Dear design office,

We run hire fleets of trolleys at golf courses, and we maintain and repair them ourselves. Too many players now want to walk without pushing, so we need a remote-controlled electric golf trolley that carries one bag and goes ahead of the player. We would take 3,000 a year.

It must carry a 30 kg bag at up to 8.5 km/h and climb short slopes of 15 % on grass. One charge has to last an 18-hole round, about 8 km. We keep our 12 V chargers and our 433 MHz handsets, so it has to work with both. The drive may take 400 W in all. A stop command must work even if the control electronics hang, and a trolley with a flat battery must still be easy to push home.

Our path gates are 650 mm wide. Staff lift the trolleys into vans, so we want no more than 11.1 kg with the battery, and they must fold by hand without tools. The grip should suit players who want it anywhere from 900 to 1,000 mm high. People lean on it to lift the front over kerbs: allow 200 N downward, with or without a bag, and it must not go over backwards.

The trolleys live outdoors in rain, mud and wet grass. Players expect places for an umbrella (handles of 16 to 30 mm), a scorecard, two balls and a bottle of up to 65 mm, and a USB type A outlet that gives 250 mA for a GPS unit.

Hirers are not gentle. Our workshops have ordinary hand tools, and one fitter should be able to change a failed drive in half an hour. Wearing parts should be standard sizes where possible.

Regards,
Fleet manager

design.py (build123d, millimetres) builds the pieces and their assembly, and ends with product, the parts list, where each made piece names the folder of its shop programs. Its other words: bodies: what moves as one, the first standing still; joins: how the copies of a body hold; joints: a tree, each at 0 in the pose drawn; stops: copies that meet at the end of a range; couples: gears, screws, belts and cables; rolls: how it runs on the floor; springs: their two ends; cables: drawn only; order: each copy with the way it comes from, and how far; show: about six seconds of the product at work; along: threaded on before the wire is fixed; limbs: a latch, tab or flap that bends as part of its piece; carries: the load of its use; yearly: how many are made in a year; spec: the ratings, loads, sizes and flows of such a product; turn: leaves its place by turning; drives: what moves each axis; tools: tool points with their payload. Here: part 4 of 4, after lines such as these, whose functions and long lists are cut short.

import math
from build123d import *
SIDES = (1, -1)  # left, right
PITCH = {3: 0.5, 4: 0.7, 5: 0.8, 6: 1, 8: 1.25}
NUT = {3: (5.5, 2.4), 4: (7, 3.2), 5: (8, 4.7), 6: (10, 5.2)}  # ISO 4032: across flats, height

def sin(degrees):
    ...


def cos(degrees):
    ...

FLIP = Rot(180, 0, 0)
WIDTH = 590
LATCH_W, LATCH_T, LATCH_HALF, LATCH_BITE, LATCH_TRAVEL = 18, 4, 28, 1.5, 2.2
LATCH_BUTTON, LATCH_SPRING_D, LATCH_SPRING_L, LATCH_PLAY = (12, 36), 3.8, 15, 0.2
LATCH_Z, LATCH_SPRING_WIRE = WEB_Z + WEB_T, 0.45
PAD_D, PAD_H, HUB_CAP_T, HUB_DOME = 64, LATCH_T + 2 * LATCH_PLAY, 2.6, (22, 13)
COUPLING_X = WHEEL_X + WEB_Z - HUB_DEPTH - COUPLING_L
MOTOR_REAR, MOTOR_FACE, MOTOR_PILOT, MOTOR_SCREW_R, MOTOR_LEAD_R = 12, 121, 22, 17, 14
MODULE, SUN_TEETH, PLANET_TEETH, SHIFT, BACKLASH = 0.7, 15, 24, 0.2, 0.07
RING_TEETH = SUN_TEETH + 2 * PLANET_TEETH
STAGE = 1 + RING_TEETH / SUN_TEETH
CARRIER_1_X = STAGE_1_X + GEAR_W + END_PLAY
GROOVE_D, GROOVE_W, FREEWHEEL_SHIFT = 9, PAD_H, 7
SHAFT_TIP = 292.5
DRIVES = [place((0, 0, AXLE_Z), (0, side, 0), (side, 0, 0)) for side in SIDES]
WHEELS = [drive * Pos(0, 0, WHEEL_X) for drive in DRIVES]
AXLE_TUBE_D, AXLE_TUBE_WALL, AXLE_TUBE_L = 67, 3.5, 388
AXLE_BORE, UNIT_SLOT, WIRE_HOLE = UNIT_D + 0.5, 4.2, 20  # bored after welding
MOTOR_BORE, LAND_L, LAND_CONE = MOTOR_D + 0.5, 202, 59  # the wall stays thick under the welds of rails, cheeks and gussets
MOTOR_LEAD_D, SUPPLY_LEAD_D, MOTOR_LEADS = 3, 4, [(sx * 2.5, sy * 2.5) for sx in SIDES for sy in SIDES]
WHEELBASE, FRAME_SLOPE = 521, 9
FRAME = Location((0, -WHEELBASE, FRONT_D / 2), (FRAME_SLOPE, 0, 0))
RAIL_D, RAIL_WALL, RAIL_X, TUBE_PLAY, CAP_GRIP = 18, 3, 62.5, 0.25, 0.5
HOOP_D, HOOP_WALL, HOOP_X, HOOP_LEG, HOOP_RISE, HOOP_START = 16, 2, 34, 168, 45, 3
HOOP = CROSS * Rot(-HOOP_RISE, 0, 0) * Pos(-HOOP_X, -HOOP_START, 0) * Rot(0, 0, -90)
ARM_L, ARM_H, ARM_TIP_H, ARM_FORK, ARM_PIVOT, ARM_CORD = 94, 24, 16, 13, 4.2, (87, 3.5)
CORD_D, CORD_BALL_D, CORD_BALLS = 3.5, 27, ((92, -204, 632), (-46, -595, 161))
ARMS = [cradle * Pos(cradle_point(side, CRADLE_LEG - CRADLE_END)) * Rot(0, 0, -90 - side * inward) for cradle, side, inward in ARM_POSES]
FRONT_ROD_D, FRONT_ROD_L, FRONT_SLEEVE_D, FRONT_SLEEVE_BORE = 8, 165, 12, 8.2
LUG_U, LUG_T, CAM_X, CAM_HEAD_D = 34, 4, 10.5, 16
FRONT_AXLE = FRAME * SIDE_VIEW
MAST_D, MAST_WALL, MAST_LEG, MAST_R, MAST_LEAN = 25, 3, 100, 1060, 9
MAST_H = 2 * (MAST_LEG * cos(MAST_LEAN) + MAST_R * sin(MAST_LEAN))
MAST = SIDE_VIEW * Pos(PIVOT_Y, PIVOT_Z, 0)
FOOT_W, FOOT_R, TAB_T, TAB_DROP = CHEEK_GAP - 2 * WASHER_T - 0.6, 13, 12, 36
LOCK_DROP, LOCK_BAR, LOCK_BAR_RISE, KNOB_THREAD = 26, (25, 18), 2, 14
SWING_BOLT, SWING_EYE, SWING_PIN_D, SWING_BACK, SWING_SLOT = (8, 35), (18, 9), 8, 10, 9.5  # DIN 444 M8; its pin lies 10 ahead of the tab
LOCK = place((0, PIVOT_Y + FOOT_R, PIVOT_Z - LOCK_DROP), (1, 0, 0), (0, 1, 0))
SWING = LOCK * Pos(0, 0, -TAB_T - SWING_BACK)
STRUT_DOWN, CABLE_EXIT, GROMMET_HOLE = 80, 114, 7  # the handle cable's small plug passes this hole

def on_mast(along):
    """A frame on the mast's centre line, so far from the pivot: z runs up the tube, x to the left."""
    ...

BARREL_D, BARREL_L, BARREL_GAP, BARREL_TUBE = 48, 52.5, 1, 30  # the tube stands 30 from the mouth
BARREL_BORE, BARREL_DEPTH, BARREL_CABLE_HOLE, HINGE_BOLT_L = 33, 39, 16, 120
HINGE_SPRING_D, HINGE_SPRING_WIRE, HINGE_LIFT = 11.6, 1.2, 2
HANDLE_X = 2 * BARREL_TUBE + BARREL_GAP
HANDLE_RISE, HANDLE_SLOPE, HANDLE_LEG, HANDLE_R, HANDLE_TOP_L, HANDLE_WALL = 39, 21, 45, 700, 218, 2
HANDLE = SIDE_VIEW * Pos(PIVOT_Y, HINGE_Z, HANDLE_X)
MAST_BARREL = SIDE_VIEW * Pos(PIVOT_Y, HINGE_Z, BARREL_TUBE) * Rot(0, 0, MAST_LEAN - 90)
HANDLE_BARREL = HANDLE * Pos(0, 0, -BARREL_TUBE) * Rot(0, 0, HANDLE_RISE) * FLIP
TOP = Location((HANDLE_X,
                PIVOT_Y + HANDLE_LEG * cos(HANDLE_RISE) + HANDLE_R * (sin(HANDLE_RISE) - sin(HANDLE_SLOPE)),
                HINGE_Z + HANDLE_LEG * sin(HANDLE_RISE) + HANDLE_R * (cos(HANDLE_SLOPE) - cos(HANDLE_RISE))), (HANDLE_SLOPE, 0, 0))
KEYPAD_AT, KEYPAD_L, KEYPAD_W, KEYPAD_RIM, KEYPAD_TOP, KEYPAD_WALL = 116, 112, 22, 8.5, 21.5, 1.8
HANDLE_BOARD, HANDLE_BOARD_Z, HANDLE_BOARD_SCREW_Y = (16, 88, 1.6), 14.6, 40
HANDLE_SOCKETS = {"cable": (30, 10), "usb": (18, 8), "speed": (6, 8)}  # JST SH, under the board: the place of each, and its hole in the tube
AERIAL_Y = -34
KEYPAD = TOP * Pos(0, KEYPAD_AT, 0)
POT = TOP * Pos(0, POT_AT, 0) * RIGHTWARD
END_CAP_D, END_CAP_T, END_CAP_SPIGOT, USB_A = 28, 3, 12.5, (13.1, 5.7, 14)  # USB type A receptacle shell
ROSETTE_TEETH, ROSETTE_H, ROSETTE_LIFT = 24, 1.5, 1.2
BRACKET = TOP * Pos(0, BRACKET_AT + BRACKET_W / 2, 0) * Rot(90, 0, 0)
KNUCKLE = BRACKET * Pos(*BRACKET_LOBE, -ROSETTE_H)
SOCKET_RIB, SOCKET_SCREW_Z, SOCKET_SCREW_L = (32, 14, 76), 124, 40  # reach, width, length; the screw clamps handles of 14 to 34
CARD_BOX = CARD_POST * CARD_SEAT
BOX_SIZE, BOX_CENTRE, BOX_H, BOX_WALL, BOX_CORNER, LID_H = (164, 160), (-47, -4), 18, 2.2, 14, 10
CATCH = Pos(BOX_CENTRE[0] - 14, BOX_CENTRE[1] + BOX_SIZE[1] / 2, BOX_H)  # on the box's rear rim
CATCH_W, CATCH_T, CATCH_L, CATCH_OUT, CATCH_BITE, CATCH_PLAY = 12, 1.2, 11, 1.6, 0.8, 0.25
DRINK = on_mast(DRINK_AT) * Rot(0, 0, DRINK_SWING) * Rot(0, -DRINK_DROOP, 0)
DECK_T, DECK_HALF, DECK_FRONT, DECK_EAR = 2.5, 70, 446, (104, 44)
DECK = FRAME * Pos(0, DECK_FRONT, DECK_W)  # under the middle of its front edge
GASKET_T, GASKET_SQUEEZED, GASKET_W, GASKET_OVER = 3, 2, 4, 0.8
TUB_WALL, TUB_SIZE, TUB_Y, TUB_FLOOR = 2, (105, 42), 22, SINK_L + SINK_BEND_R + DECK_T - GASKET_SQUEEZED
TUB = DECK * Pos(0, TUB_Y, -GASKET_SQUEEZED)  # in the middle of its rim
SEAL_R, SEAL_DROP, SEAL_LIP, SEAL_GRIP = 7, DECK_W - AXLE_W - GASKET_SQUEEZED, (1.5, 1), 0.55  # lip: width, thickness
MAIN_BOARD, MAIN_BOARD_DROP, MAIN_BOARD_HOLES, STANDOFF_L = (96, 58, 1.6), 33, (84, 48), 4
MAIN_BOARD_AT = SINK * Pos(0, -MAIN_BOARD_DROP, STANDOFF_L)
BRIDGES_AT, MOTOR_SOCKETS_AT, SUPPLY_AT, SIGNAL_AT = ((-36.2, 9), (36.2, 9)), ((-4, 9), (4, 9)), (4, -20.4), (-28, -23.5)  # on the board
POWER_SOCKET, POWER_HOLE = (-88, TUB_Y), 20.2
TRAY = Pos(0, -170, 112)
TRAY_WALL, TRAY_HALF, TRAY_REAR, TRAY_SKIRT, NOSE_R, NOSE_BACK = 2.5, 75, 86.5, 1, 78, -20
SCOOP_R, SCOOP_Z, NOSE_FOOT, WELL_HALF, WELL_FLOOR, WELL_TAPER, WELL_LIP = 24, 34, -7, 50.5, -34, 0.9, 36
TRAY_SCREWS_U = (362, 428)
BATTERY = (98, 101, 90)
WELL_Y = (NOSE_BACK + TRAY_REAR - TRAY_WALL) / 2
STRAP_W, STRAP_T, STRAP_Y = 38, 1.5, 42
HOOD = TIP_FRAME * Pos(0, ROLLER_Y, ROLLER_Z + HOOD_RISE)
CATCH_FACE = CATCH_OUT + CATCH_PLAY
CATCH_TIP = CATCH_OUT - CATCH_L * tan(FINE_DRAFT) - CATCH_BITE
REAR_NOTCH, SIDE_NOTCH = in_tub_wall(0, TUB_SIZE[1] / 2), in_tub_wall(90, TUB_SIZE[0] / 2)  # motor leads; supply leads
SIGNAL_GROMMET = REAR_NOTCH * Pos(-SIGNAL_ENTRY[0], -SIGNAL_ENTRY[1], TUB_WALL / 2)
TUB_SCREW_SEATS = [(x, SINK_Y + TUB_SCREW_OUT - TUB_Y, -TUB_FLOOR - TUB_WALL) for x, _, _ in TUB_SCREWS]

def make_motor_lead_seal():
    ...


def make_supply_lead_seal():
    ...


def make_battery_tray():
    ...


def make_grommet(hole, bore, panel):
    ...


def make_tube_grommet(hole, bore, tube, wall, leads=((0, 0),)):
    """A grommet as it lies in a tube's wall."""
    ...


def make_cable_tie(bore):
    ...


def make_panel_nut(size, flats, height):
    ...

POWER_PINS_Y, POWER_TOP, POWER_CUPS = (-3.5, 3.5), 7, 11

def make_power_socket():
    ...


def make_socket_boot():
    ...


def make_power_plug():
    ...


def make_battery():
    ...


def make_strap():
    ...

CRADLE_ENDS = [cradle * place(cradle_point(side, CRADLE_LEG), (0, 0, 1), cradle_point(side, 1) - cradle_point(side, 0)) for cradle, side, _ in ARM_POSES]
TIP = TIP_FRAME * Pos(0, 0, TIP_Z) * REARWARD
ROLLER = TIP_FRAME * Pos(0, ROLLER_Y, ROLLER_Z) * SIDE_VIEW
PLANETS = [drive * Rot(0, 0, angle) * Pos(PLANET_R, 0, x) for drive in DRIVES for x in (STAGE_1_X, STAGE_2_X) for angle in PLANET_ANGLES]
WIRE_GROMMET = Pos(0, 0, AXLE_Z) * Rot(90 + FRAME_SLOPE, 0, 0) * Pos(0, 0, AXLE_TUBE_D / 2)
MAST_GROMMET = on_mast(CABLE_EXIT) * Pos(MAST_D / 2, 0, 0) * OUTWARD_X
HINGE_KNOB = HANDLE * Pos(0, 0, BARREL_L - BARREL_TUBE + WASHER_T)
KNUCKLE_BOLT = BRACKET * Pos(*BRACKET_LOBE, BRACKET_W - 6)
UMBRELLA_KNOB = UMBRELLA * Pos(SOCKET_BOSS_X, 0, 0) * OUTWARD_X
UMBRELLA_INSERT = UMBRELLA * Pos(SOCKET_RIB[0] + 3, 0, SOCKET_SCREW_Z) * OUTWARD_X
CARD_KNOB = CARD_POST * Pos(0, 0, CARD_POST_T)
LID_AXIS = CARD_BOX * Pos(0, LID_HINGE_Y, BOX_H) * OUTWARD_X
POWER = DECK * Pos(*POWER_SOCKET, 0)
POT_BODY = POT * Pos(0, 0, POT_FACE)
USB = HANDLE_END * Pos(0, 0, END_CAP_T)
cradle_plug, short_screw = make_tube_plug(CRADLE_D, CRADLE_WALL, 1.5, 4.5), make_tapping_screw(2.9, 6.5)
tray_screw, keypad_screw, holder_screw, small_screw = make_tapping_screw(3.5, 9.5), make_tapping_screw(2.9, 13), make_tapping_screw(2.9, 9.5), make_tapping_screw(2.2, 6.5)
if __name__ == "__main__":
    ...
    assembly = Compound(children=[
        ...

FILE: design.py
        TUB * REAR_NOTCH * make_motor_lead_seal(),  # Motor lead seal-1
        TUB * SIDE_NOTCH * make_supply_lead_seal(),  # Supply lead seal-1
        *[TUB * Pos(at) * FLIP * short_screw for at in TUB_SCREW_SEATS],  # Controller box screw
        WIRE_GROMMET * make_tube_grommet(WIRE_HOLE, MOTOR_LEAD_D, AXLE_TUBE_D, (AXLE_TUBE_D - MOTOR_BORE) / 2, MOTOR_LEADS),  # Lead grommet-1
        TUB * SIGNAL_GROMMET * make_grommet(GROMMET_HOLE, 4, TUB_WALL),  # Box grommet-1
        TUB * SIGNAL_GROMMET * Pos(0, 0, -TUB_WALL - 1.5) * make_cable_tie(4),  # Cable tie-1
        MAST_GROMMET * make_tube_grommet(GROMMET_HOLE, 4, MAST_D, MAST_WALL),  # Mast grommet-1
        POWER * make_power_socket(),  # Power socket-1
        POWER * Pos(0, 0, DECK_T) * make_panel_nut(20, 23, 3),  # Socket nut-1
        POWER * make_socket_boot(),  # Socket boot-1
        POWER * make_power_plug(),  # Battery plug-1
        TRAY * make_battery_tray(),  # Battery tray-1
        *[Pos((FRAME * Pos(side * RAIL_X, u, RAIL_D / 2 + TRAY_WALL)).position) * Rot(FRAME_SLOPE, 0, 0) * tray_screw for u in TRAY_SCREWS_U for side in SIDES],  # Tray screw
        TRAY * Pos(0, WELL_Y, WELL_FLOOR) * make_battery(),  # Battery-1
        TRAY * Pos(0, STRAP_Y, 0) * make_strap(),  # Battery strap-1
    ])


# ======== Product
def point(frame, x=0, y=0, z=0):
    return [round(value, 3) for value in (frame * Pos(x, y, z)).position]


def way(frame, x=0, y=0, z=1):
    return [round(value, 5) for value in (frame * Pos(x, y, z)).position - frame.position]


def copies(name, first=1, last=None):
    return [f"{name}-{number}" for number in range(first, (last or first) + 1)]


def ones(*names):
    return [f"{name}-1" for name in names]


def made(folder, material, finish, **words):
    return {"folder": folder, "material": material, "finish": finish, **words}


def unit(name, material, finish, grams, **words):
    return {"bought": name, "material": material, "finish": finish, "grams": grams, **words}


def thread(size, start, end, male=False, pitch=None):
    return {"male": male, "d": size, "pitch": pitch or PITCH[size], "from": list(start), "to": list(end)}


def hinge(name, on, moves, frame, axis=None, **words):
    return {"name": name, "type": "hinge", "on": on, "moves": moves, "at": point(frame), "axis": axis or way(frame), **words}


def put(names, towards=None, travel=30, **words):
    return {"put": [names] if isinstance(names, str) else names, **({"from": towards, "travel": travel} if towards else {}), **words}


def cable(d, finish, *stations):
    """stations: (body, point), or (body, point, direction) where the cable is guided."""
    through = []
    for k, (body, at, *heading) in enumerate(stations):
        before, after = Vector(stations[max(k - 1, 0)][1]), Vector(stations[min(k + 1, len(stations) - 1)][1])
        legs = [leg.normalized() for leg in (Vector(at) - before, after - Vector(at)) if leg.length]
        along = Vector(heading[0]) if heading else sum(legs, Vector())
        through.append([body, list(at), [round(value, 4) for value in along.normalized()]])
    return {"d": d, "finish": finish, "through": through}


X, Y, Z, NEG_X, NEG_Y, NEG_Z = [1, 0, 0], [0, 1, 0], [0, 0, 1], [-1, 0, 0], [0, -1, 0], [0, 0, -1]
FORWARD, BACKWARD, ABOVE, BELOW = way(FRAME, 0, -1, 0), way(FRAME, 0, 1, 0), way(FRAME), way(FRAME, z=-1)
TUBE, PLATE, SINTER, NYLON = "aluminium 6061-T6", "aluminium 5052-H32", "sintered steel", "PA6-GF30"
GREY, BLACK, RUBBER, BRIGHT = "#4a4843 paint", "black plastic", "black rubber", "aluminium"
MOTOR, CAM_LOCK, POTENTIOMETER = "brushed permanent-magnet DC motor 60 x 109, 12 V 200 W", "quick-release cam lever with M8 x 165 rod", "potentiometer 9 mm, 10 kOhm, 6 mm D shaft, with lead and JST SH plug"
KNOB_OFF = 360 * HINGE_LIFT / PITCH[8]
LOCK_OUT, LOCK_OFF, LOCK_SWING = 360 * (SWING_BOLT[1] - SWING_BACK - TAB_T) / PITCH[8], 3 * 360, -47  # slackened by three turns, the knob drops onto the axle tube
WING_OFF = 360 * ROSETTE_LIFT / PITCH[6]
MAST_FOLD, HANDLE_FOLD, LID_OPEN, BAG_LEAN = 90, (-93, 131), 236, 54
KNUCKLE_SWING, UMBRELLA_SWING, CARD_SWING, CATCH_OFF = (-45, 180), (-105, 135), (-180, 180), 7
ARMS_SPREAD = (90, -90, 90, -90)
ARM_FOLDS = ((-95, 160), (-164, 90), (-74, 180), (-180, 75))


def drive_train(k, side):
    """The bodies, joints, couples, joins and order of assembly of one driven wheel."""
    n, drive, wheel = k + 1, DRIVES[k], WHEELS[k]
    out, inward, push = way(drive), way(drive, z=-1), way(drive, -1, 0, 0)

    def own(name, count=1):
        return copies(name, k * count + 1, n * count)

    def one(name):
        return f"{name}-{n}"

    planets, pins, inner, outer = own("Planet gear", 6), own("Planet pin", 6), own("Axle inner ring", 2), own("Axle outer ring", 2)
    joint, carrier = f"{side} drive", f"{side} sun carrier"
    bodies = {f"{side} shaft": [*map(one, ("Output shaft", "Output carrier", "Inner spacer", "Shaft circlip", "Drive pin")), *pins[3:], *inner],
              carrier: [one("Sun carrier"), *pins[:3]],
              f"{side} rotor": [one("Motor rotor"), one("Sun gear")],
              **{f"{side} planet {p + 1}": [planets[p]] for p in range(6)},
              f"{side} wheel": [*map(one, ("Rear wheel", "Rear tyre", "Hub coupling", "Hub cap", "Latch spring")), *own("Hub bolt", 2), *own("Hub nut", 2)],
              f"{side} latch": [one("Wheel latch")]}
    joints = [hinge(joint, "chassis", f"{side} shaft", wheel, X),
              hinge(carrier, "chassis", carrier, drive * Pos(0, 0, CARRIER_1_X), X),
              hinge(f"{side} rotor", "chassis", f"{side} rotor", drive * Pos(0, 0, MOTOR_FACE), X),
              *[hinge(f"{side} planet {p + 1}", carrier if p < 3 else f"{side} shaft", f"{side} planet {p + 1}", PLANETS[6 * k + p], X) for p in range(6)],
              hinge(f"{side} wheel release", f"{side} shaft", f"{side} wheel", wheel, type="turn-slide", range={"slide": [0, SHAFT_TIP - COUPLING_X], "turn": [-180, 180]}, comes_out=True,
                    after={f"{side} latch": LATCH_TRAVEL, f"{side} wheel release.slide": FREEWHEEL_SHIFT}, holds_by=[one("Wheel latch"), one("Output shaft")]),  # in the outer groove it freewheels
              {"name": f"{side} latch", "type": "slide", "on": f"{side} wheel", "moves": f"{side} latch", "at": point(wheel, z=LATCH_Z + PAD_H / 2), "axis": push, "range": [0, LATCH_TRAVEL]}]
    spin = -RING_TEETH / PLANET_TEETH
    couples = [*[{"follows": f"{side} planet {p + 1}", "drive": carrier if p < 3 else joint, "ratio": spin, "between": [planets[p], one("Ring gear")], "planet": True} for p in range(6)],
               {"follows": carrier, "drive": joint, "ratio": STAGE, "between": [one("Sun carrier"), planets[3]], "planet": True},
               {"follows": f"{side} rotor", "drive": carrier, "ratio": STAGE, "between": [one("Sun gear"), planets[0]], "planet": True}]
    joins = [*[[pin, one("Sun carrier" if p < 3 else "Output carrier"), "press"] for p, pin in enumerate(pins)],
             [one("Sun gear"), one("Motor rotor"), "glue"], [one("Output carrier"), one("Output shaft"), "glue"],  # retaining compound; flats carry the torque
             *[[ring, one("Output shaft"), "press"] for ring in inner], *[[ring, one("Bearing housing"), "press"] for ring in outer],
             [one("Drive pin"), one("Output shaft"), "press"], [one("Tube cap"), "Axle tube-1", "press"], [one("Rear tyre"), one("Rear wheel"), "press"]]
    # The gears are packed with grease, and all screws of the gearmotor go in with thread locker
    meshed = [put(planet, out) for planet in planets]
    inner_screw, outer_screw = own("Gearmotor screw", 2)
    order = [{"group": f"{side} gearmotor", "steps": [
        put([one("Motor stator"), one("Motor rotor")]), put(one("Motor plate"), out), put(own("Motor screw", 2), out), put(one("Thrust washer"), out),
        put(one("Sun gear"), out), put(one("Ring gear"), out), *meshed[:3],
        {"group": f"{side} first carrier", "steps": [put(one("Sun carrier")), put(pins[:3], inward, 15)]}, put(f"@{side} first carrier", out), *meshed[3:],
        {"group": f"{side} output", "steps": [
            put(one("Bearing housing")), put([inner[1], outer[1]], inward, 45), put(one("Bearing spacer"), inward, 40), put(one("Inner spacer"), inward, 40), put([inner[0], outer[0]], inward),
            put(one("Bore circlip"), inward, 15), put(one("Output shaft"), inward, 150), put(one("Shaft circlip"), out, 115),
            {"group": f"{side} second carrier", "steps": [put(one("Output carrier")), put(pins[3:], inward, 15)]}, put(f"@{side} second carrier", inward)]},
        put(f"@{side} output", out), put(own("Tie screw", 3), out, 75), put(outer_screw, NEG_Z, 15)]},
        put(f"@{side} gearmotor", out, 190), put(inner_screw, NEG_Z, 15), put(one("Tube cap"), out, 110), put(one("Drive pin"), push)]
    wheel_order = [put(one("Hub coupling"), out, 90), {"group": f"{side} wheel", "steps": [put(one("Rear wheel")), put(one("Rear tyre"), out, 75)]}, put(f"@{side} wheel", out, 75),
                   put(one("Wheel latch"), path=[way(drive, -LATCH_TRAVEL, 0, 0), way(drive, z=20)]), put(one("Latch spring"), out, 20), put(one("Hub cap"), out, 20),
                   put(own("Hub bolt", 2), out, 95), put(own("Hub nut", 2), inward, 8)]
    return {"bodies": bodies, "joints": joints, "couples": couples, "joins": joins, "order": order, "wheel order": wheel_order,
            "drives": [{"joint": joint, "by": [one("Motor stator"), one("Motor rotor")], "rated": 3.5, "peak": 7.3, "speed": 930, "brake": False}],
            "stops": [{"joint": f"{side} latch", "at": at, "between": [one("Wheel latch"), one("Rear wheel")]} for at in (0, LATCH_TRAVEL)],
            "springs": [{"copy": one("Latch spring"), "from": [f"{side} wheel", point(wheel, -LATCH_HALF, 0, LATCH_Z + PAD_H / 2)],
                         "to": [f"{side} latch", point(wheel, LATCH_SPRING_L - LATCH_HALF, 0, LATCH_Z + PAD_H / 2)]}]}


TRAINS = [drive_train(k, side) for k, side in enumerate(("left", "right"))]
ARM_NAMES = ("upper left arm", "upper right arm", "lower left arm", "lower right arm")
BALL_NAMES = ("upper cord ball", "lower cord ball")


def both(word):
    return [entry for train in TRAINS for entry in train[word]]


def arm_steps(first):
    return [step for k in (first, first + 1) for step in (
        put(f"Cradle plug-{k + 1}", way(CRADLE_ENDS[k]), 10), put(f"Cradle arm-{k + 1}", way(ARMS[k], 1, 0, 0)),
        put(f"Arm screw-{k + 1}", way(ARMS[k]), 35), put(f"Arm nut-{k + 1}", way(ARMS[k], z=-1), 10))]


def elastic_cord(k, ends, *loop):
    """Knotted in both holes of an arm's tip; ends: the side of the arm that each strand leaves by."""
    arm, body = ARMS[k], ARM_NAMES[k]
    first, last = [[(body, point(arm, ARM_CORD[0], side * y, hole * ARM_CORD[1]), way(arm, 0, side * hole, 0)) for y in (-3, 3)] for side, hole in zip(ends, SIDES)]
    return cable(CORD_D, RUBBER, *first, *[station if isinstance(station[0], str) else (body, *station) for station in loop], *reversed(last))


def through_ball(k):
    return [(BALL_NAMES[k], point(Pos(CORD_BALLS[k]), side * CORD_BALL_D / 2), X) for side in (-1, 1)]


def motor_lead(k, pole):
    side, socket = SIDES[k], MAIN_BOARD_AT * Pos(MOTOR_SOCKETS_AT[k])
    x, y = side * MOTOR_LEADS[0][0], pole * MOTOR_LEADS[0][1]
    return cable(MOTOR_LEAD_D, "red rubber" if pole > 0 else RUBBER,
                 ("chassis", point(DRIVES[k], -side * 4, pole * MOTOR_LEAD_R, MOTOR_REAR), [-side, 0, 0]),
                 *[("chassis", point(WIRE_GROMMET, x, y, z), FORWARD) for z in (-6, 8)],
                 ("chassis", point(socket, 0, y, MAIN_BOARD[2]), way(socket, z=-1)))


def supply_lead(pole):
    """Pole 0 is plus, the lower pin of the board's socket."""
    y, depth = POWER_SOCKET[1] + POWER_PINS_Y[pole], GASKET_SQUEEZED + SEAL_DROP
    pin = MAIN_BOARD_AT * Pos(SUPPLY_AT[0], SUPPLY_AT[1] - 3.6 + 7.2 * pole, MAIN_BOARD[2] + 4)
    return cable(SUPPLY_LEAD_D, RUBBER if pole else "red rubber",
                 ("chassis", point(DECK, POWER_SOCKET[0], y, -POWER_CUPS), BELOW), *[("chassis", point(DECK, x, y, -depth), X) for x in (POWER_SOCKET[0] + 11, 3 - TUB_SIZE[0] / 2)],
                 ("chassis", point(DECK, -37 + 5 * pole, 31 + 4 * pole, -depth - 10)), ("chassis", point(pin, 39 - 3 * pole, 3, 11), way(pin, 0, -0.3, -1)), ("chassis", point(pin, 26), X), ("chassis", point(pin), X))


def handle_socket(name):
    """The last stations of a lead that rises through its hole in the handle tube to its plug."""
    return [("handle", point(KEYPAD, 0, HANDLE_SOCKETS[name][0], z), way(TOP)) for z in (8, HANDLE_BOARD_Z)]


def in_hinge(along, angle):
    return point(MAST, 10.5 * cos(angle), MAST_H + 10.5 * sin(angle), along)


def in_handle(angle):
    bent = Pos(HANDLE_LEG, 0, 0) * Pos(0, -HANDLE_R, 0) * Rot(0, 0, -angle) * Pos(0, HANDLE_R, 0)
    return point(HANDLE * Rot(0, 0, HANDLE_RISE) * bent)


product = {
    "name": "Remote-controlled electric golf trolley",
    "yearly": 3000,
    "pieces": {
        "Axle tube": made("axle_tube", TUBE, GREY),
        "Rail": made("rail", TUBE, GREY),
        "Cross tube": made("cross_tube", TUBE, GREY),
        "Front loop": made("front_loop", TUBE, GREY),
        "Axle bush": made("axle_bush", TUBE, GREY),
        "Tracking bush": made("tracking_bush", TUBE, GREY),
        "Foot hoop": made("foot_hoop", TUBE, GREY),
        "Cradle post": made("cradle_post", TUBE, GREY),
        "Cradle": made("cradle", TUBE, GREY),
        "Cheek": made("cheek", TUBE, GREY),
        "Lock bar": made("lock_bar", TUBE, GREY),
        "Tracking lug": made("tracking_lug", TUBE, GREY),
        "Deck": made("deck", PLATE, GREY),
        "Heat sink": made("heat_sink", PLATE, GREY),
        "Anti-tip socket": made("tip_socket", TUBE, GREY),
        "Anti-tip gusset": made("tip_gusset", TUBE, GREY),
        "Anti-tip arm": made("tip_arm", TUBE, "black paint"),
        "Roller hood": made("roller_hood", PLATE, "black paint"),
        "Hood plate": made("hood_plate", TUBE, "black paint"),
        "Roller": made("roller", "PP-GF30", BLACK),
        "Foot cap": made("foot_cap", "rubber EPDM", RUBBER),
        "Cradle arm": made("cradle_arm", NYLON, BLACK),
        "Motor plate": made("motor_plate", TUBE, BRIGHT),
        "Thrust washer": made("thrust_washer", "stainless spring steel 301", "stainless steel"),
        "Ring gear": made("ring_gear", "alloy steel 42CrMo4", "steel"),
        "Sun gear": made("sun_gear", "alloy steel 42CrMo4", "steel"),
        "Planet gear": made("planet_gear", SINTER, "steel"),
        "Sun carrier": made("sun_carrier", SINTER, "steel"),
        "Output carrier": made("output_carrier", SINTER, "steel"),
        "Bearing housing": made("bearing_housing", TUBE, BRIGHT),
        "Bearing spacer": made("bearing_spacer", TUBE, BRIGHT),
        "Inner spacer": made("inner_spacer", TUBE, BRIGHT),
        "Output shaft": made("output_shaft", "stainless steel 420", "stainless steel"),
        "Tube cap": made("tube_cap", "TPE", BLACK),
        "Hub coupling": made("hub_coupling", NYLON, BLACK),
        "Rear wheel": made("rear_wheel", "PP-GF30", BLACK),
        "Rear tyre": made("rear_tyre", "rubber NR", RUBBER),
        "Wheel latch": made("wheel_latch", "acetal (POM)", BLACK),
        "Latch spring": made("latch_spring", "stainless steel 304", "stainless steel"),
        "Hub cap": made("hub_cap", NYLON, BLACK),
        "Front wheel": made("front_wheel", "PP-GF30", BLACK),
        "Front tyre": made("front_tyre", "rubber NR", RUBBER),
        "Hub spacer": made("hub_spacer", TUBE, BRIGHT),
        "Axle sleeve": made("axle_sleeve", TUBE, "black paint"),
        "Eye spacer": made("eye_spacer", TUBE, BRIGHT),
        "Axle nut": made("axle_nut", TUBE, BRIGHT),
        "Mast foot": made("mast_foot", TUBE, GREY),
        "Mast tube": made("mast_tube", TUBE, GREY),
        "Cradle strut": made("cradle_strut", TUBE, GREY),
        "Mast barrel": made("mast_barrel", TUBE, GREY, threads=[thread(8, (0, 0, -BARREL_DEPTH), (0, 0, -BARREL_L))]),
        "Toothed ring": made("toothed_ring", "zinc", "zinc"),
        "Hinge spring": made("hinge_spring", "stainless steel 304", "stainless steel"),
        "Handle barrel": made("handle_barrel", TUBE, GREY),
        "Handle tube": made("handle_tube", TUBE, GREY),
        "Grip bar": made("grip_bar", TUBE, GREY),
        "Grip": made("grip", "rubber EPDM", RUBBER),
        "Keypad housing": made("keypad_housing", "ASA", BLACK),
        "Keypad film": made("keypad_film", "PET", "#9a9a96 plastic", flexible=True),
        "Handle board": made("handle_board", "FR4", "green plastic"),
        "Potentiometer holder": made("pot_holder", "ASA", BLACK),
        "End cap": made("end_cap", "TPE", BLACK),
        "Bracket": made("bracket", NYLON, BLACK),
        "Bracket cap": made("bracket_cap", NYLON, BLACK),
        "Knuckle": made("knuckle", NYLON, BLACK),
        "Umbrella socket": made("umbrella_socket", NYLON, BLACK),
        "Scorecard post": made("scorecard_post", NYLON, BLACK),
        "Scorecard box": made("scorecard_box", "ASA", BLACK),
        "Scorecard lid": made("scorecard_lid", "PC", "clear"),
        "Drink clamp": made("drink_clamp", NYLON, BLACK),
        "Drink ring": made("drink_ring", "PP", BLACK),
        "Drink net": made("drink_net", "fabric", "black fabric"),
        "Bottle base": made("bottle_base", "PP", BLACK),
        "Controller board": made("controller_board", "FR4", "green plastic"),
        "Controller box": made("controller_box", "ASA", BLACK),
        "Box gasket": made("box_gasket", "foam", RUBBER),
        "Motor lead seal": made("motor_lead_seal", "rubber EPDM", RUBBER),
        "Supply lead seal": made("supply_lead_seal", "rubber EPDM", RUBBER),
        "Battery tray": made("battery_tray", "ASA", BLACK),

        "Motor stator": unit(MOTOR, "mild steel S235", "zinc steel", 750, threads=[thread(4, (side * MOTOR_SCREW_R, 0, 0), (side * MOTOR_SCREW_R, 0, -9)) for side in SIDES]),
        "Motor rotor": unit(MOTOR, "mild steel S235", "copper", 400),
        "Battery": unit("lithium-ion battery pack 12 V 18 Ah with protection board, thermistor, 40 A fuse and lead", "ABS", BLACK, 1600),
        "Battery plug": unit("angled two-pole battery plug, 40 A", "PA6", "stainless steel", 12),
        "Power socket": unit("two-pole panel socket, 40 A, M20 x 1", "brass C360", "stainless steel", 18, threads=[thread(20, (0, 0, 0), (0, 0, POWER_TOP), True, 1)]),
        "Socket nut": unit("panel nut M20 x 1", "brass C360", "stainless steel", 3, threads=[thread(20, (0, 0, 0), (0, 0, 3), pitch=1)]),
        "Socket boot": unit("rubber terminal boot for an 18 mm panel socket, two side outlets", "rubber", RUBBER, 4),
        "Battery strap": unit("hook-and-loop webbing strap, 38 mm", "fabric", "black fabric", 18, flexible=True),
        "Potentiometer": unit(POTENTIOMETER, "zinc", "zinc", 4, threads=[thread(7, (0, 0, 0), (0, 0, 5), True, 0.75)]),
        "Potentiometer shaft": unit(POTENTIOMETER, TUBE, BRIGHT, 1.5),
        "Potentiometer nut": unit("panel nut M7 x 0.75", "mild steel S235", "zinc steel", 0.8, threads=[thread(7, (0, 0, 0), (0, 0, 2), pitch=0.75)]),
        "Speed knob": unit("push-on control knob, 28 mm, for a 6 mm D shaft", "ABS", BLACK, 6),
        "USB socket": unit("USB type A charging receptacle, 5 V, data pins bridged, with lead and JST SH plug", "brass C260", "stainless steel", 2),
        "USB cover": unit("rubber dust cover for a USB type A socket", "rubber", RUBBER, 1),
        "Release rod": unit(CAM_LOCK, "stainless steel 304", "stainless steel", 85, threads=[thread(8, (0, 0, 25 - FRONT_ROD_L), (0, 0, -FRONT_ROD_L), True)]),
        "Release lever": unit(CAM_LOCK, TUBE, BRIGHT, 10),
        "Tracking eye": unit("chain-tug eye, 8 mm, with M5 stud", "mild steel S235", "blackened steel", 10, threads=[thread(5, (20, 0, 0), (14 + LUG_U + LUG_T, 0, 0), True)]),
        "Tracking nut": unit("knurled thumb nut M5", "PA6", BLACK, 3, threads=[thread(5, (0, 0, 0), (0, 0, 10))]),
        "Ball knob": unit("ball knob, 42 mm, with M8 brass bush", "PA6", BLACK, 40, threads=[thread(8, (0, 0, 0), (0, 0, KNOB_THREAD))]),
        "Wing knob": unit("three-winged knob, 36 mm, with M6 x 30 stud", "PA6", BLACK, 14, threads=[thread(6, (0, 0, 0), (0, 0, -30), True)]),
        "Pivot bolt": unit("shoulder screw ISO 7379 8 x 50, M6, class 12.9", "alloy steel 42CrMo4", "zinc steel", 27, threads=[thread(6, (0, 0, -50), (0, 0, -61), True)]),
        "Swing bolt": unit("eye bolt DIN 444 B M8 x 35, stainless", "stainless steel 304", "stainless steel", 24, threads=[thread(8, (0, 0, 13), (0, 0, SWING_BOLT[1]), True)]),
        "Swing pin": unit("grooved pin ISO 8741 8 x 50", "stainless steel 303", "stainless steel", 19),
        "Umbrella screw": unit("three-winged knob, 29 mm, with M6 x 40 stud", "PA6", BLACK, 13, threads=[thread(6, (0, 0, 0), (0, 0, -SOCKET_SCREW_L), True)]),
        "Thumb screw": unit("thumb screw M5 x 50 with plastic head", "mild steel S235", BLACK, 10, threads=[thread(5, (0, 0, 0), (0, 0, -50), True)]),
        "Cord ball": unit("ball toggle, 27 mm, for elastic cord", "PA6", BLACK, 10),
        "Cradle sleeve": unit("rubber hose 13 x 1.5, cut to length", "rubber", RUBBER, 6),
        "Tube plug": unit("ribbed insert plug for round tube 30 x 2.5", "LDPE", BLACK, 2),
        "Cradle plug": unit("ribbed insert plug for round tube 14 x 1.5", "LDPE", BLACK, 0.5),
        "Lead grommet": unit("slit sealing grommet 20, for four 3 mm leads, 3.2 mm groove", "rubber", RUBBER, 2),
        "Box grommet": unit("soft slit grommet 7/4, 2 mm groove", "rubber", RUBBER, 0.2),
        "Mast grommet": unit("soft slit grommet 7/4, 3 mm groove, for tube", "rubber", RUBBER, 0.2),
        "Cable tie": unit("cable tie 2.5 x 100, cut short", "PA6", BLACK, 0.1),  # grips the handle cable behind its grommet
        "Drive pin": unit("hardened stainless dowel pin ISO 8734 4 x 30", "stainless steel 420", "stainless steel", 3),
        "Planet pin": unit("hardened and ground dowel pin ISO 8734 5 x 12", "bearing steel 100Cr6", "steel", 1.8),
        "Lid pin": unit("grooved pin ISO 8741 2 x 12", "stainless steel 303", "stainless steel", 0.3),
        "Bracket nut": unit("square nut M3, 5.5 x 2.4", "mild steel S235", "zinc steel", 0.4, threads=[thread(3, (0, 0, 0), (0, 0, NUT[3][1]))]),
        "Standoff": unit("broaching standoff M3 x 4 for circuit boards", "mild steel S235", "zinc steel", 0.6, threads=[thread(3, (0, 0, -STANDOFF_L), (0, 0, 1.5))]),
        "Thermal pad": unit("silicone thermal gap pad 16 x 16 x 4.5, 3 W/mK", "silicone", "grey rubber", 3),
        "Shaft circlip": unit("shaft circlip DIN 471 12 x 1, groove 11.5 x 1.1", "spring steel", "blackened steel", 0.5, flexible=True),
        "Bore circlip": unit("bore circlip DIN 472 28 x 1.2, groove 29.4 x 1.3", "spring steel", "blackened steel", 1.8, flexible=True),

        **{name: {"bought": size} for name, size in {
            "Axle inner ring": "BEARING 6001", "Axle outer ring": "BEARING 6001", "Front inner ring": "BEARING 608", "Front outer ring": "BEARING 608",
            "Motor screw": "ISO10642 M4x16", "Tie screw": "ISO4762 M3x50", "Gearmotor screw": "ISO4762 M4x10",
            "Hub bolt": "ISO4762 M5x80", "Hub nut": "ISO7040 M5", "Arm screw": "ISO7380 M4x30", "Arm nut": "ISO10511 M4",
            "Anti-tip bolt": "ISO4762 M5x40", "Anti-tip nut": "ISO7040 M5", "Roller rivet": "RIVET 8x65", "Bumper": "FOOT 18x5",
            "Pivot nut": "ISO7040 M6", "Pivot washer": "NYLON M8", "Tracking lock nut": "ISO4032 M5", "Hinge washer": "ISO7089 M8",
            "Hinge bolt": "ISO10642 M8x120",  # threaded to its head, and locked in the mast barrel with thread locker
            "Handle board screw": "TAPPING 2.2x6.5", "Keypad screw": "TAPPING 2.9x13", "Holder screw": "TAPPING 2.9x9.5", "Controller box screw": "TAPPING 2.9x6.5", "Tray screw": "TAPPING 3.5x9.5",
            "Bracket screw": "ISO4762 M3x14", "Knuckle bolt": "ISO4762 M6x45", "Captive nut": "ISO4032 M6", "Umbrella insert": "INSERT M6x7",
            "Box screw": "ISO7380 M4x12", "Box nut": "ISO10511 M4", "Drink nut": "ISO4032 M5", "Board screw": "ISO10642 M3x8"}.items()},
    },
    "bodies": {
        "chassis": ["Axle tube-1"],
        **TRAINS[0]["bodies"], **TRAINS[1]["bodies"],
        "front wheel": [*ones("Front wheel", "Front tyre"), *copies("Front outer ring", 1, 2)],
        "roller": ["Roller-1"],
        "mast": [*ones("Mast foot", "Mast tube", "Cradle strut", "Mast barrel", "Toothed ring", "Hinge bolt", "Hinge spring", "Drink ring", "Drink net", "Bottle base"),
                 "Cradle-2", "Mast grommet-1", *copies("Cradle sleeve", 3, 4),
                 *[copy for name in ("Cradle plug", "Arm screw", "Arm nut", "Drink clamp", "Thumb screw", "Drink nut") for copy in copies(name, 1, 2)]],
        "swing bolt": ["Swing bolt-1"],
        "mast lock": ["Ball knob-1"],
        "hinge knob": ["Ball knob-2"],
        "handle": [*ones("Handle barrel", "Handle tube", "Hinge washer", "Grip bar", "Grip", "Keypad housing", "Keypad film", "Handle board", "Potentiometer holder", "Potentiometer",
                         "Potentiometer nut", "End cap", "USB socket", "USB cover", "Bracket", "Bracket cap"), "Toothed ring-2", "Captive nut-3",
                   *[copy for name in ("Handle board screw", "Keypad screw", "Holder screw") for copy in copies(name, 1, 2)],
                   *copies("Bracket screw", 1, 4), *copies("Bracket nut", 1, 4)],
        "knuckle": ["Knuckle-1", *copies("Captive nut", 1, 2)],
        "knuckle bolt": ["Knuckle bolt-1"],
        "speed knob": ones("Speed knob", "Potentiometer shaft"),
        "umbrella knob": ["Wing knob-1"],
        "umbrella socket": ones("Umbrella socket", "Umbrella insert"),
        "umbrella screw": ["Umbrella screw-1"],
        "scorecard knob": ["Wing knob-2"],
        "scorecard box": [*ones("Scorecard post", "Scorecard box"), *[copy for name in ("Box screw", "Box nut", "Lid pin") for copy in copies(name, 1, 2)]],
        "lid": ["Scorecard lid-1"],
        **{name: [f"Cradle arm-{k + 1}"] for k, name in enumerate(ARM_NAMES)},
        **{name: [f"Cord ball-{k + 1}"] for k, name in enumerate(BALL_NAMES)},
    },
    "joins": [
        *[[one, other, "weld"] for one, other in (  # TIG; chassis, mast and handle are then heat-treated to T6 in their jigs, before the powder coat
            *[(f"Rail-{n}", other) for n in (1, 2) for other in ones("Axle tube", "Cross tube", "Deck")],
            *[(f"Cheek-{n}", other) for n in (1, 2) for other in ones("Axle tube", "Lock bar")],
            *[(f"Anti-tip gusset-{n}", other) for n in (1, 2) for other in ones("Axle tube", "Anti-tip socket")],
            *[(name, "Cross tube-1") for name in ones("Front loop", "Foot hoop", "Cradle post")],
            ones("Cradle", "Cradle post"), ones("Tracking lug", "Front loop"), ones("Deck", "Axle tube"), ones("Heat sink", "Deck"),
            ones("Axle bush", "Front loop"), ones("Tracking bush", "Front loop"), ones("Anti-tip socket", "Axle tube"), ones("Hood plate", "Anti-tip arm"), ones("Roller hood", "Hood plate"),
            *[(name, "Mast tube-1") for name in ones("Mast foot", "Cradle strut", "Mast barrel")], ("Cradle-2", "Cradle strut-1"),
            ones("Handle barrel", "Handle tube"), ones("Grip bar", "Handle tube"))],
        *both("joins"),
        *[[f"Tube plug-{n}", "Cross tube-1", "press"] for n in (1, 2)],
        *[[f"Cradle sleeve-{n + 1}", f"Cradle-{n // 2 + 1}", "press"] for n in range(4)],
        *[[f"Cradle plug-{n + 1}", f"Cradle-{2 - n // 2}", "press"] for n in range(4)],
        *[[f"Front outer ring-{n}", "Front wheel-1", "press"] for n in (1, 2)],
        *[[f"Standoff-{n}", "Controller board-1", "press"] for n in (1, 2, 3, 4)],
        *[[f"Thermal pad-{n}", "Controller board-1", "glue"] for n in (1, 2)],
        *[[f"Lid pin-{n}", "Scorecard box-1", "press"] for n in (1, 2)],
        ["Foot cap-1", "Foot hoop-1", "snap"], ["Bumper-1", "Lock bar-1", "glue"], ["Front tyre-1", "Front wheel-1", "press"], ["Swing pin-1", "Cheek-1", "press"],
        ["Box gasket-1", "Deck-1", "glue"], ["Motor lead seal-1", "Controller box-1", "press"], ["Supply lead seal-1", "Controller box-1", "press"], ["Socket boot-1", "Power socket-1", "press"],
        ["Toothed ring-1", "Mast barrel-1", "glue"], ["Toothed ring-2", "Handle barrel-1", "glue"],
        ["Grip-1", "Grip bar-1", "press"], ["Keypad film-1", "Keypad housing-1", "glue"], ["Speed knob-1", "Potentiometer shaft-1", "press"],
        ["End cap-1", "Handle tube-1", "press"], ["USB socket-1", "End cap-1", "press"], ["USB cover-1", "USB socket-1", "press"],
        *[[f"Captive nut-{n}", seat, "press"] for n, seat in enumerate(ones("Knuckle", "Knuckle", "Bracket cap"), 1)],
        ["Umbrella insert-1", "Umbrella socket-1", "press"],  # knurled, and set hot
        ["Drink net-1", "Drink ring-1", "sew"], ["Drink net-1", "Bottle base-1", "sew"],
        ["Battery plug-1", "Power socket-1", "press"],  # held by its spring contacts, and pulled by hand
        ["Battery strap-1", "Battery tray-1", "tie"], ["Battery-1", "Battery tray-1", "rests"],  # the strap closes over the battery by hook and loop
    ],
    "joints": [
        *both("joints"),
        hinge("front wheel", "chassis", "front wheel", FRONT_AXLE),
        hinge("roller", "chassis", "roller", ROLLER),
        hinge("mast fold", "chassis", "mast", MAST, range=[0, MAST_FOLD], after={"mast lock": LOCK_OFF, "lock swing": LOCK_SWING, **dict(zip(ARM_NAMES, ARMS_SPREAD))}, holds_by=["Ball knob-1", "Mast foot-1"]),
        hinge("lock swing", "chassis", "swing bolt", SWING, X, range=[LOCK_SWING, 0], after={"mast lock": LOCK_OFF}, holds_by=["Ball knob-1", "Mast foot-1"]),
        hinge("mast lock", "swing bolt", "mast lock", LOCK, type="screw", pitch=PITCH[8], range=[0, LOCK_OUT], comes_out=True),
        hinge("hinge knob", "mast", "hinge knob", HINGE_KNOB, type="screw", pitch=PITCH[8], range=[0, 360 * KNOB_THREAD / PITCH[8]], comes_out=True),
        hinge("handle", "mast", "handle", HANDLE, type="turn-slide", range={"slide": [0, HINGE_LIFT], "turn": list(HANDLE_FOLD)},
              after={"hinge knob": KNOB_OFF, "handle.slide": HINGE_LIFT}, holds_by=copies("Toothed ring", 1, 2)),
        hinge("speed knob", "handle", "speed knob", POT, range=[0, 300], holds_by=ones("Potentiometer", "Potentiometer shaft")),
        hinge("knuckle", "handle", "knuckle", KNUCKLE, way(KNUCKLE, z=-1), type="turn-slide", range={"slide": [0, ROSETTE_LIFT], "turn": list(KNUCKLE_SWING)},
              after={"knuckle bolt": WING_OFF, "knuckle.slide": ROSETTE_LIFT}, holds_by=ones("Knuckle", "Bracket")),
        hinge("knuckle bolt", "knuckle", "knuckle bolt", KNUCKLE_BOLT, type="screw", pitch=PITCH[6], range=[0, 360 * 6], comes_out=True),
        hinge("umbrella knob", "knuckle", "umbrella knob", UMBRELLA_KNOB, type="screw", pitch=PITCH[6], range=[0, 360 * 16], comes_out=True),
        hinge("umbrella", "knuckle", "umbrella socket", UMBRELLA_KNOB, type="turn-slide", range={"slide": [0, ROSETTE_LIFT], "turn": list(UMBRELLA_SWING)},
              after={"umbrella knob": WING_OFF, "umbrella.slide": ROSETTE_LIFT}, holds_by=ones("Umbrella socket", "Knuckle")),
        hinge("umbrella screw", "umbrella socket", "umbrella screw", UMBRELLA_INSERT, type="screw", pitch=PITCH[6], range=[-360 * 2, 360 * (SOCKET_SCREW_L - 1)], comes_out=True),
        hinge("scorecard knob", "handle", "scorecard knob", CARD_KNOB, type="screw", pitch=PITCH[6], range=[0, 360 * 7], comes_out=True),
        hinge("scorecard", "handle", "scorecard box", CARD_KNOB, type="turn-slide", range={"slide": [0, ROSETTE_LIFT], "turn": list(CARD_SWING)},
              after={"scorecard knob": WING_OFF, "scorecard.slide": ROSETTE_LIFT}, holds_by=ones("Scorecard post", "Bracket cap")),
        hinge("lid", "scorecard box", "lid", LID_AXIS, range=[0, LID_OPEN], after={"lid catch": CATCH_OFF}, holds_by=ones("Scorecard lid", "Scorecard box")),
        *[hinge(name, "mast" if k < 2 else "chassis", name, ARMS[k], range=list(ARM_FOLDS[k]), holds_by=[f"Cradle arm-{k + 1}", "Cradle-2" if k < 2 else "Cradle-1"]) for k, name in enumerate(ARM_NAMES)],
        *[hinge(name, arm, name, Pos(at), X, type="ball", slack=True) for name, arm, at in zip(BALL_NAMES, ARM_NAMES[::2], CORD_BALLS)],  # each hangs free on its elastic cord
    ],
    "limbs": [{"name": "lid catch", "of": "Scorecard lid-1", "box": [point(CATCH, -CATCH_W, CATCH_TIP - 0.2, -BOX_H), point(CATCH, CATCH_W, CATCH_W, -0.1)],
               "at": point(CARD_BOX * CATCH, y=CATCH_FACE + CATCH_T / 2), "axis": way(CARD_BOX, 1, 0, 0), "range": [0, CATCH_OFF]}],
    "couples": both("couples"),
    "stops": [*both("stops"), {"joint": "mast fold", "at": 0, "between": ones("Mast foot", "Lock bar")}, {"joint": "lid", "at": 0, "between": ones("Scorecard lid", "Scorecard box")}],
    "springs": [*both("springs"), {"copy": "Hinge spring-1", "from": ["mast", point(MAST_BARREL, z=-BARREL_DEPTH)], "to": ["handle", point(HANDLE_BARREL, z=-BARREL_DEPTH)]}],
    "drives": both("drives"),
    "rolls": {"along": NEG_Y, "wheels": [["left drive", "Rear tyre-1"], ["right drive", "Rear tyre-2"], ["front wheel", "Front tyre-1"]]},
    "tools": [{"on": "Foot cap-1", "at": point(HOOP, HOOP_LEG / 2, HOOP_X, HOOP_D / 2), "payload_kg": 30}],
    "carries": [{"on": ["Foot cap-1"], "newtons": 240, "way": [0, -cos(BAG_LEAN), -sin(BAG_LEAN)]},  # a bag of 30 kg stands on the hoop and leans in both cradles
                *[{"on": [name], "newtons": newtons, "way": [0, sin(BAG_LEAN), -cos(BAG_LEAN)]} for name, newtons in (("Cradle-1", 80), ("Cradle-2", 95))]],
    # Electrics
    #   12 V rail: the battery (12 V, 18 Ah, with its protection, thermistor and 40 A fuse), its plug and the deck socket, then two 4 mm2 leads to the controller's XT60
    #     (plus on the pole so marked), with a suppressor diode across it. The plug isolates everything.
    #   Motors: each has a 25 A fuse, a 2 mOhm shunt with its amplifier, two polymer capacitors, an H-bridge of four MOSFETs (50 A) and a 20 A change-over relay
    #     on the controller, and two 2.5 mm2 leads to an XT30 socket; 11 A rated, 19 A peak. The processor holds the speed by each motor's own voltage, limits the
    #     current to 19 A by the shunt, and turns it down toward 11 A as the summed heat of the winding or the board's thermistor asks. It keeps the two motors together under 400 W.
    #   Stop: the stop key pulls its own core of the handle cable low, as do the handset's stop and a watchdog on the handle board. That clears a latch on the controller without its processor, and both
    #     relays drop: they part the motors from the bridges and short them. A broken core or a dead supply does the same. There is no parking brake.
    #   5 V rail: a converter on the controller, 1 A, behind a 1 A fuse, for both processors and the receiver. The USB socket (300 mA) hangs on it by a switch
    #     that limits at 0.5 A, so a short there leaves the rail standing.
    #   The five-core cable in mast and handle carries 5 V, ground, two serial lines and the stop line. It is drawn in from the controller box upward, small plug first,
    #     before the hinge is closed, and has a loop in the box by which that comes off.
    #   Handle board: 433 MHz receiver with a quarter-wave wire, stop and start keys, three lamps; keyed plugs for the cable, the speed potentiometer and the USB socket.
    #   The radio handset, which steers by running one motor slower, and the charger are separate units
    "cables": [
        *[cable(4, RUBBER, ("chassis", point(TRAY, 2.2 * pole - 36, WELL_Y + BATTERY[1] / 2, WELL_FLOOR + BATTERY[2] - 5), [0, 1, 0.25]), ("chassis", point(POWER, 9.6, 2.2 * pole, POWER_TOP + 3.5), NEG_X))
          for pole in SIDES],
        *[supply_lead(pole) for pole in (0, 1)],
        *[motor_lead(k, pole) for k in (0, 1) for pole in SIDES],
        cable(4, RUBBER,
              ("chassis", point(MAIN_BOARD_AT, *SIGNAL_AT, MAIN_BOARD[2]), way(MAIN_BOARD_AT)),
              *[("chassis", point(DECK, *at)) for at in ((34, 27, -48), (37, 35, -30), (27, 36, -14), (14, 36, -25), (13, 33, -42), (20, 27, -54))],
              *[("chassis", point(TUB * SIGNAL_GROMMET, z=z), way(TUB * SIGNAL_GROMMET)) for z in (-7, 2)],
              ("chassis", (25, 8, 107)), ("chassis", (32, 46, 132)), ("mast", (45, 56, 200)), ("mast", (48, 54, 265)), ("mast", (38, 50, 308)),
              *[("mast", point(MAST_GROMMET, z=z), NEG_X) for z in (2, -MAST_WALL - 1.6)],
              *[("mast", point(on_mast(along), -3), way(on_mast(along))) for along in (CABLE_EXIT + 13, 220, 320, 420, 505)],
              ("mast", in_hinge(12, MAST_LEAN - 90), X), ("handle", in_hinge(HANDLE_X / 2, -21)), ("handle", in_hinge(HANDLE_X - 12, HANDLE_RISE), X),
              ("handle", point(HANDLE * Rot(0, 0, HANDLE_RISE), BARREL_D / 2 + 2, 0, 3), way(HANDLE * Rot(0, 0, HANDLE_RISE), 1, 0, 0)),
              *[("handle", in_handle(angle)) for angle in (0, 6, 12, 18)],
              ("handle", point(KEYPAD, 1, HANDLE_SOCKETS["cable"][0] - 14, -5), way(TOP, 0, 1, 0)), *handle_socket("cable")),
        cable(2, RUBBER, ("handle", point(POT_BODY, -6.7, 0, -5), way(TOP, 0, 1, 0)), ("handle", point(KEYPAD, -4, HANDLE_SOCKETS["speed"][0] + 6, 3)), *handle_socket("speed")),
        cable(2, RUBBER, ("handle", point(USB, z=-USB_A[2]), way(TOP, 0, -1, 0)), ("handle", point(KEYPAD, 5, HANDLE_SOCKETS["usb"][0] + 10, 1), way(TOP, 0, -1, 0)), *handle_socket("usb")),
        cable(1, RUBBER, ("handle", point(KEYPAD, 0, AERIAL_Y, HANDLE_BOARD_Z + HANDLE_BOARD[2]), way(TOP)),  # the aerial lies round the housing's roof
              *[("handle", point(KEYPAD, x, y, KEYPAD_TOP - KEYPAD_WALL - 0.7)) for x, y in ((4, -33), (8.2, -28), (8.2, -22), (8.2, 34), (8.2, 40), (4.5, 43.8), (-4.5, 43.8), (-8.2, 40), (-8.2, 34), (-8.2, -24))]),
        elastic_cord(0, (-1, 1), ((87, -165, 738),), ((64, -195, 668),), *through_ball(0), ((121, -195, 683),), ((108, -160, 755),)),
        elastic_cord(1, (1, 1), ((-45, -200, 764),), ((-35, -235, 733),), ((-49, -260, 698),), ((-66, -210, 734),)),
        elastic_cord(2, (-1, -1), ((22, -570, 244),), ((-42, -603, 209),), ((-66, -598, 182),), *through_ball(1), ((-12, -603, 184),), ((14, -602, 230),), ((44, -560, 249),)),
        elastic_cord(3, (1, 1), ((15, -556, 240),), ((86, -580, 232),), ((101, -590, 220),), ((77, -598, 214),), ((14, -580, 230),)),
    ],
    "order": [
        put("Axle tube-1"), put(copies("Rail", 1, 2), FORWARD), put("Cross tube-1", FORWARD), put("Front loop-1", FORWARD), put("Axle bush-1", X), put("Tracking bush-1", NEG_X), put("Foot hoop-1", way(HOOP, 1, 0, 0)),
        put("Cradle post-1", ABOVE), put("Cradle-1", ABOVE), put("Tracking lug-1", NEG_X),
        {"group": "deck", "steps": [put("Deck-1"), put("Heat sink-1", BELOW)]}, put("@deck", ABOVE, 80),
        put(copies("Cheek", 1, 2), [0, 0.5, 0.866]), put("Lock bar-1", Y), put("Anti-tip socket-1", NEG_Z), put(copies("Anti-tip gusset", 1, 2), NEG_Z),
        put("Tube plug-1", X), put("Tube plug-2", NEG_X), put("Bumper-1", NEG_Y), put("Foot cap-1", way(HOOP)),
        put(copies("Cradle sleeve", 1, 2), along="Cradle-1"), *arm_steps(2), put("Cord ball-2", NEG_Y),
        *both("order"), put("Box gasket-1", path=[way(FRAME, z=-62), way(FRAME, 0, 8, -15)]),
        {"group": "controller", "steps": [put("Controller board-1"), put(copies("Standoff", 1, 4), way(MAIN_BOARD_AT, z=-1), 10), put(copies("Thermal pad", 1, 2), way(MAIN_BOARD_AT, z=-1), 10)]},
        put("@controller", path=[way(MAIN_BOARD_AT, z=13), way(MAIN_BOARD_AT, 0, -80, 0)]), put(copies("Board screw", 1, 4), way(MAIN_BOARD_AT, z=-1)), put("Lead grommet-1", FORWARD, 10),
        put("Power socket-1", BELOW), put("Socket nut-1", ABOVE), put("Socket boot-1", BELOW),
        put("Battery tray-1", Z, 100), put(copies("Tray screw", 1, 4), ABOVE, 15),
        {"group": "front wheel", "steps": [
            put("Front wheel-1"), put("Front tyre-1", X, 45), put(ones("Front inner ring", "Front outer ring"), X), put("Hub spacer-1", NEG_X, 35),
            put(["Front inner ring-2", "Front outer ring-2"], NEG_X), put("Axle sleeve-1", X), put("Axle sleeve-2", NEG_X)]},
        put("@front wheel", BELOW, 100),
        {"group": "tracking eye", "steps": [put("Tracking eye-1"), put("Tracking lock nut-1", BACKWARD)]}, put("@tracking eye", FORWARD), put("Eye spacer-1", BELOW),
        put(ones("Release rod", "Release lever"), X, 175), put("Tracking nut-1", BACKWARD, 18), put("Axle nut-1", NEG_X),
        {"group": "mast", "steps": [
            put("Mast tube-1"), put("Mast foot-1", way(on_mast(0), z=-1)), put("Mast barrel-1", way(on_mast(MAST_H))), put("Cradle strut-1", NEG_Y), put("Cradle-2", [0, -0.5, 0.866]),
            put("Mast grommet-1", X, 10), put(copies("Cradle sleeve", 3, 4), along="Cradle-2"), *arm_steps(0), put("Cord ball-1", NEG_Y),
            put("Toothed ring-1", X), put("Hinge bolt-1", NEG_X, 125)]},
        put("Swing bolt-1", Y), put("Swing pin-1", X, 55), put("@mast", Z), put(copies("Pivot washer", 1, 2), Z), put("Pivot bolt-1", X, 65), put("Pivot nut-1", NEG_X, 10),
        put("Ball knob-1", Y), put("Hinge spring-1", X, 115),
        {"group": "handle", "steps": [
            put("Handle tube-1"), put("Handle barrel-1", [0, -cos(HANDLE_RISE), -sin(HANDLE_RISE)]), put("Grip bar-1", NEG_X), put("Toothed ring-2", NEG_X), put("Grip-1", NEG_X, 120),
            {"group": "potentiometer", "steps": [put("Potentiometer holder-1"), put(ones("Potentiometer", "Potentiometer shaft"), X), put("Potentiometer nut-1", NEG_X)]},
            put("@potentiometer", NEG_X), put(copies("Holder screw", 1, 2), NEG_X, 15), put("Speed knob-1", NEG_X, 15),
            {"group": "end cap", "steps": [put("End cap-1"), put("USB socket-1", way(USB)), put("USB cover-1", way(USB))]}, put("@end cap", way(USB))]},
        put("@handle", X, 80), put("Hinge washer-1", X, 20), put("Ball knob-2", X, 20),
        {"group": "keypad", "steps": [put("Keypad housing-1"), put("Handle board-1", way(TOP, z=-1)), put(copies("Handle board screw", 1, 2), way(TOP, z=-1), 10), put("Keypad film-1", way(TOP))]},
        put("@keypad", way(TOP)), put(copies("Keypad screw", 1, 2), way(TOP), 15),  # its three leads are plugged in first, above the tube
        {"group": "controller box", "steps": [
            put("Controller box-1"), put("Box grommet-1", BACKWARD, 10), put("Cable tie-1", in_place="tied"), put("Motor lead seal-1", way(TUB * REAR_NOTCH, 0, 1, 0)), put("Supply lead seal-1", way(TUB * SIDE_NOTCH, 0, 1, 0))]},
        put("@controller box", BELOW, 75), put(copies("Controller box screw", 1, 2), BELOW, 15),  # over the plugged board
        {"group": "bracket", "steps": [put("Bracket-1"), *[put(copies("Bracket nut", n, n + 1), path=[[0.5, 0, 0], way(BRACKET, z=-45)]) for n in (1, 3)]]}, put("@bracket", X),
        {"group": "bracket cap", "steps": [put("Bracket cap-1"), put("Captive nut-3", X, 70)]}, put("@bracket cap", NEG_X),
        put(copies("Bracket screw", 1, 4), NEG_X, 60),
        {"group": "knuckle", "steps": [put("Knuckle-1"), put("Captive nut-1", way(KNUCKLE, z=-1)), put("Captive nut-2", NEG_X)]},
        put("@knuckle", way(KNUCKLE, z=-1)), put("Knuckle bolt-1", way(KNUCKLE), 55),
        {"group": "umbrella socket", "steps": [put("Umbrella socket-1"), put("Umbrella insert-1", X, 10), put("Umbrella screw-1", X, 45)]}, put("@umbrella socket", X), put("Wing knob-1", X, 35),
        {"group": "scorecard box", "steps": [
            put("Scorecard box-1"), put("Scorecard post-1", way(CARD_BOX, z=-1)), put(copies("Box screw", 1, 2), way(CARD_BOX)), put(copies("Box nut", 1, 2), path=[way(CARD_BOX, z=-8), [-30, 0, 0]]),
            put("Scorecard lid-1", path=[way(CARD_BOX, 0, 0.95, 0), way(CARD_BOX, z=30)]), put("Lid pin-1", NEG_X, 15), put("Lid pin-2", X, 15)]},
        put("@scorecard box", NEG_X), put("Wing knob-2", NEG_X, 35),
        put("Drink clamp-1", way(DRINK, 1, 0, 0)), put("Drink clamp-2", way(DRINK, -1, 0, 0)),
        {"group": "drink holder", "steps": [put("Drink ring-1"), put("Drink net-1", way(DRINK, z=-1)), put("Bottle base-1", way(DRINK, z=-1))]}, put("@drink holder", way(DRINK, -1, 0, 0)),
        put(copies("Thumb screw", 1, 2), way(DRINK, 1, 0, 0), 55), put(copies("Drink nut", 1, 2), way(DRINK, -1, 0, 0), 11),
        {"group": "anti-tip roller", "steps": [put("Anti-tip arm-1"), put("Hood plate-1", way(TIP)), put("Roller hood-1", way(HOOD), 60), put("Roller-1", way(HOOD, z=-1), 60), put("Roller rivet-1", X, 75)]},
        put("@anti-tip roller", way(TIP), 70), put("Anti-tip bolt-1", X, 45), put("Anti-tip nut-1", NEG_X, 12),
        *both("wheel order"),
        put("Battery-1", Z, 120), put("Battery strap-1", in_place="tied"), put("Battery plug-1", ABOVE, 15),
    ],
    "show": [
        {"move": {"speed knob": 200}, "seconds": 0.4},
        {"move": {"roll": 900, "lid catch": CATCH_OFF}, "seconds": 1.8},
        {"move": {"roll": 0, "lid": 100}, "seconds": 1.6},
        {"move": {"speed knob": 0, "lid": 0, "hinge knob": KNOB_OFF, "mast lock": LOCK_OFF, **dict(zip(ARM_NAMES, ARMS_SPREAD))}, "seconds": 0.8},
        {"move": {"handle.slide": HINGE_LIFT, "lid catch": 0, "lock swing": LOCK_SWING}, "seconds": 0.3},
        {"move": {"mast fold": 88, "handle.turn": -92}, "seconds": 1.6},
    ],
    "spec": {"grams": 11100,
             "size": [WIDTH, None, None], "volts": 12, "watts": 400,
             "loads": [{"joint": "mast fold", "newton_metres": 110}, {"on": "Grip bar-1", "newtons": 200, "way": NEG_Z},  # the golfer lifts the laden front wheel
                       {"on": "Roller-1", "newtons": 490, "way": Z},  # the same push, with no bag but with a jolt, on the anti-tip roller
                       *[{"joint": f"{side} drive", "newton_metres": 7.3} for side in ("left", "right")]]},
}
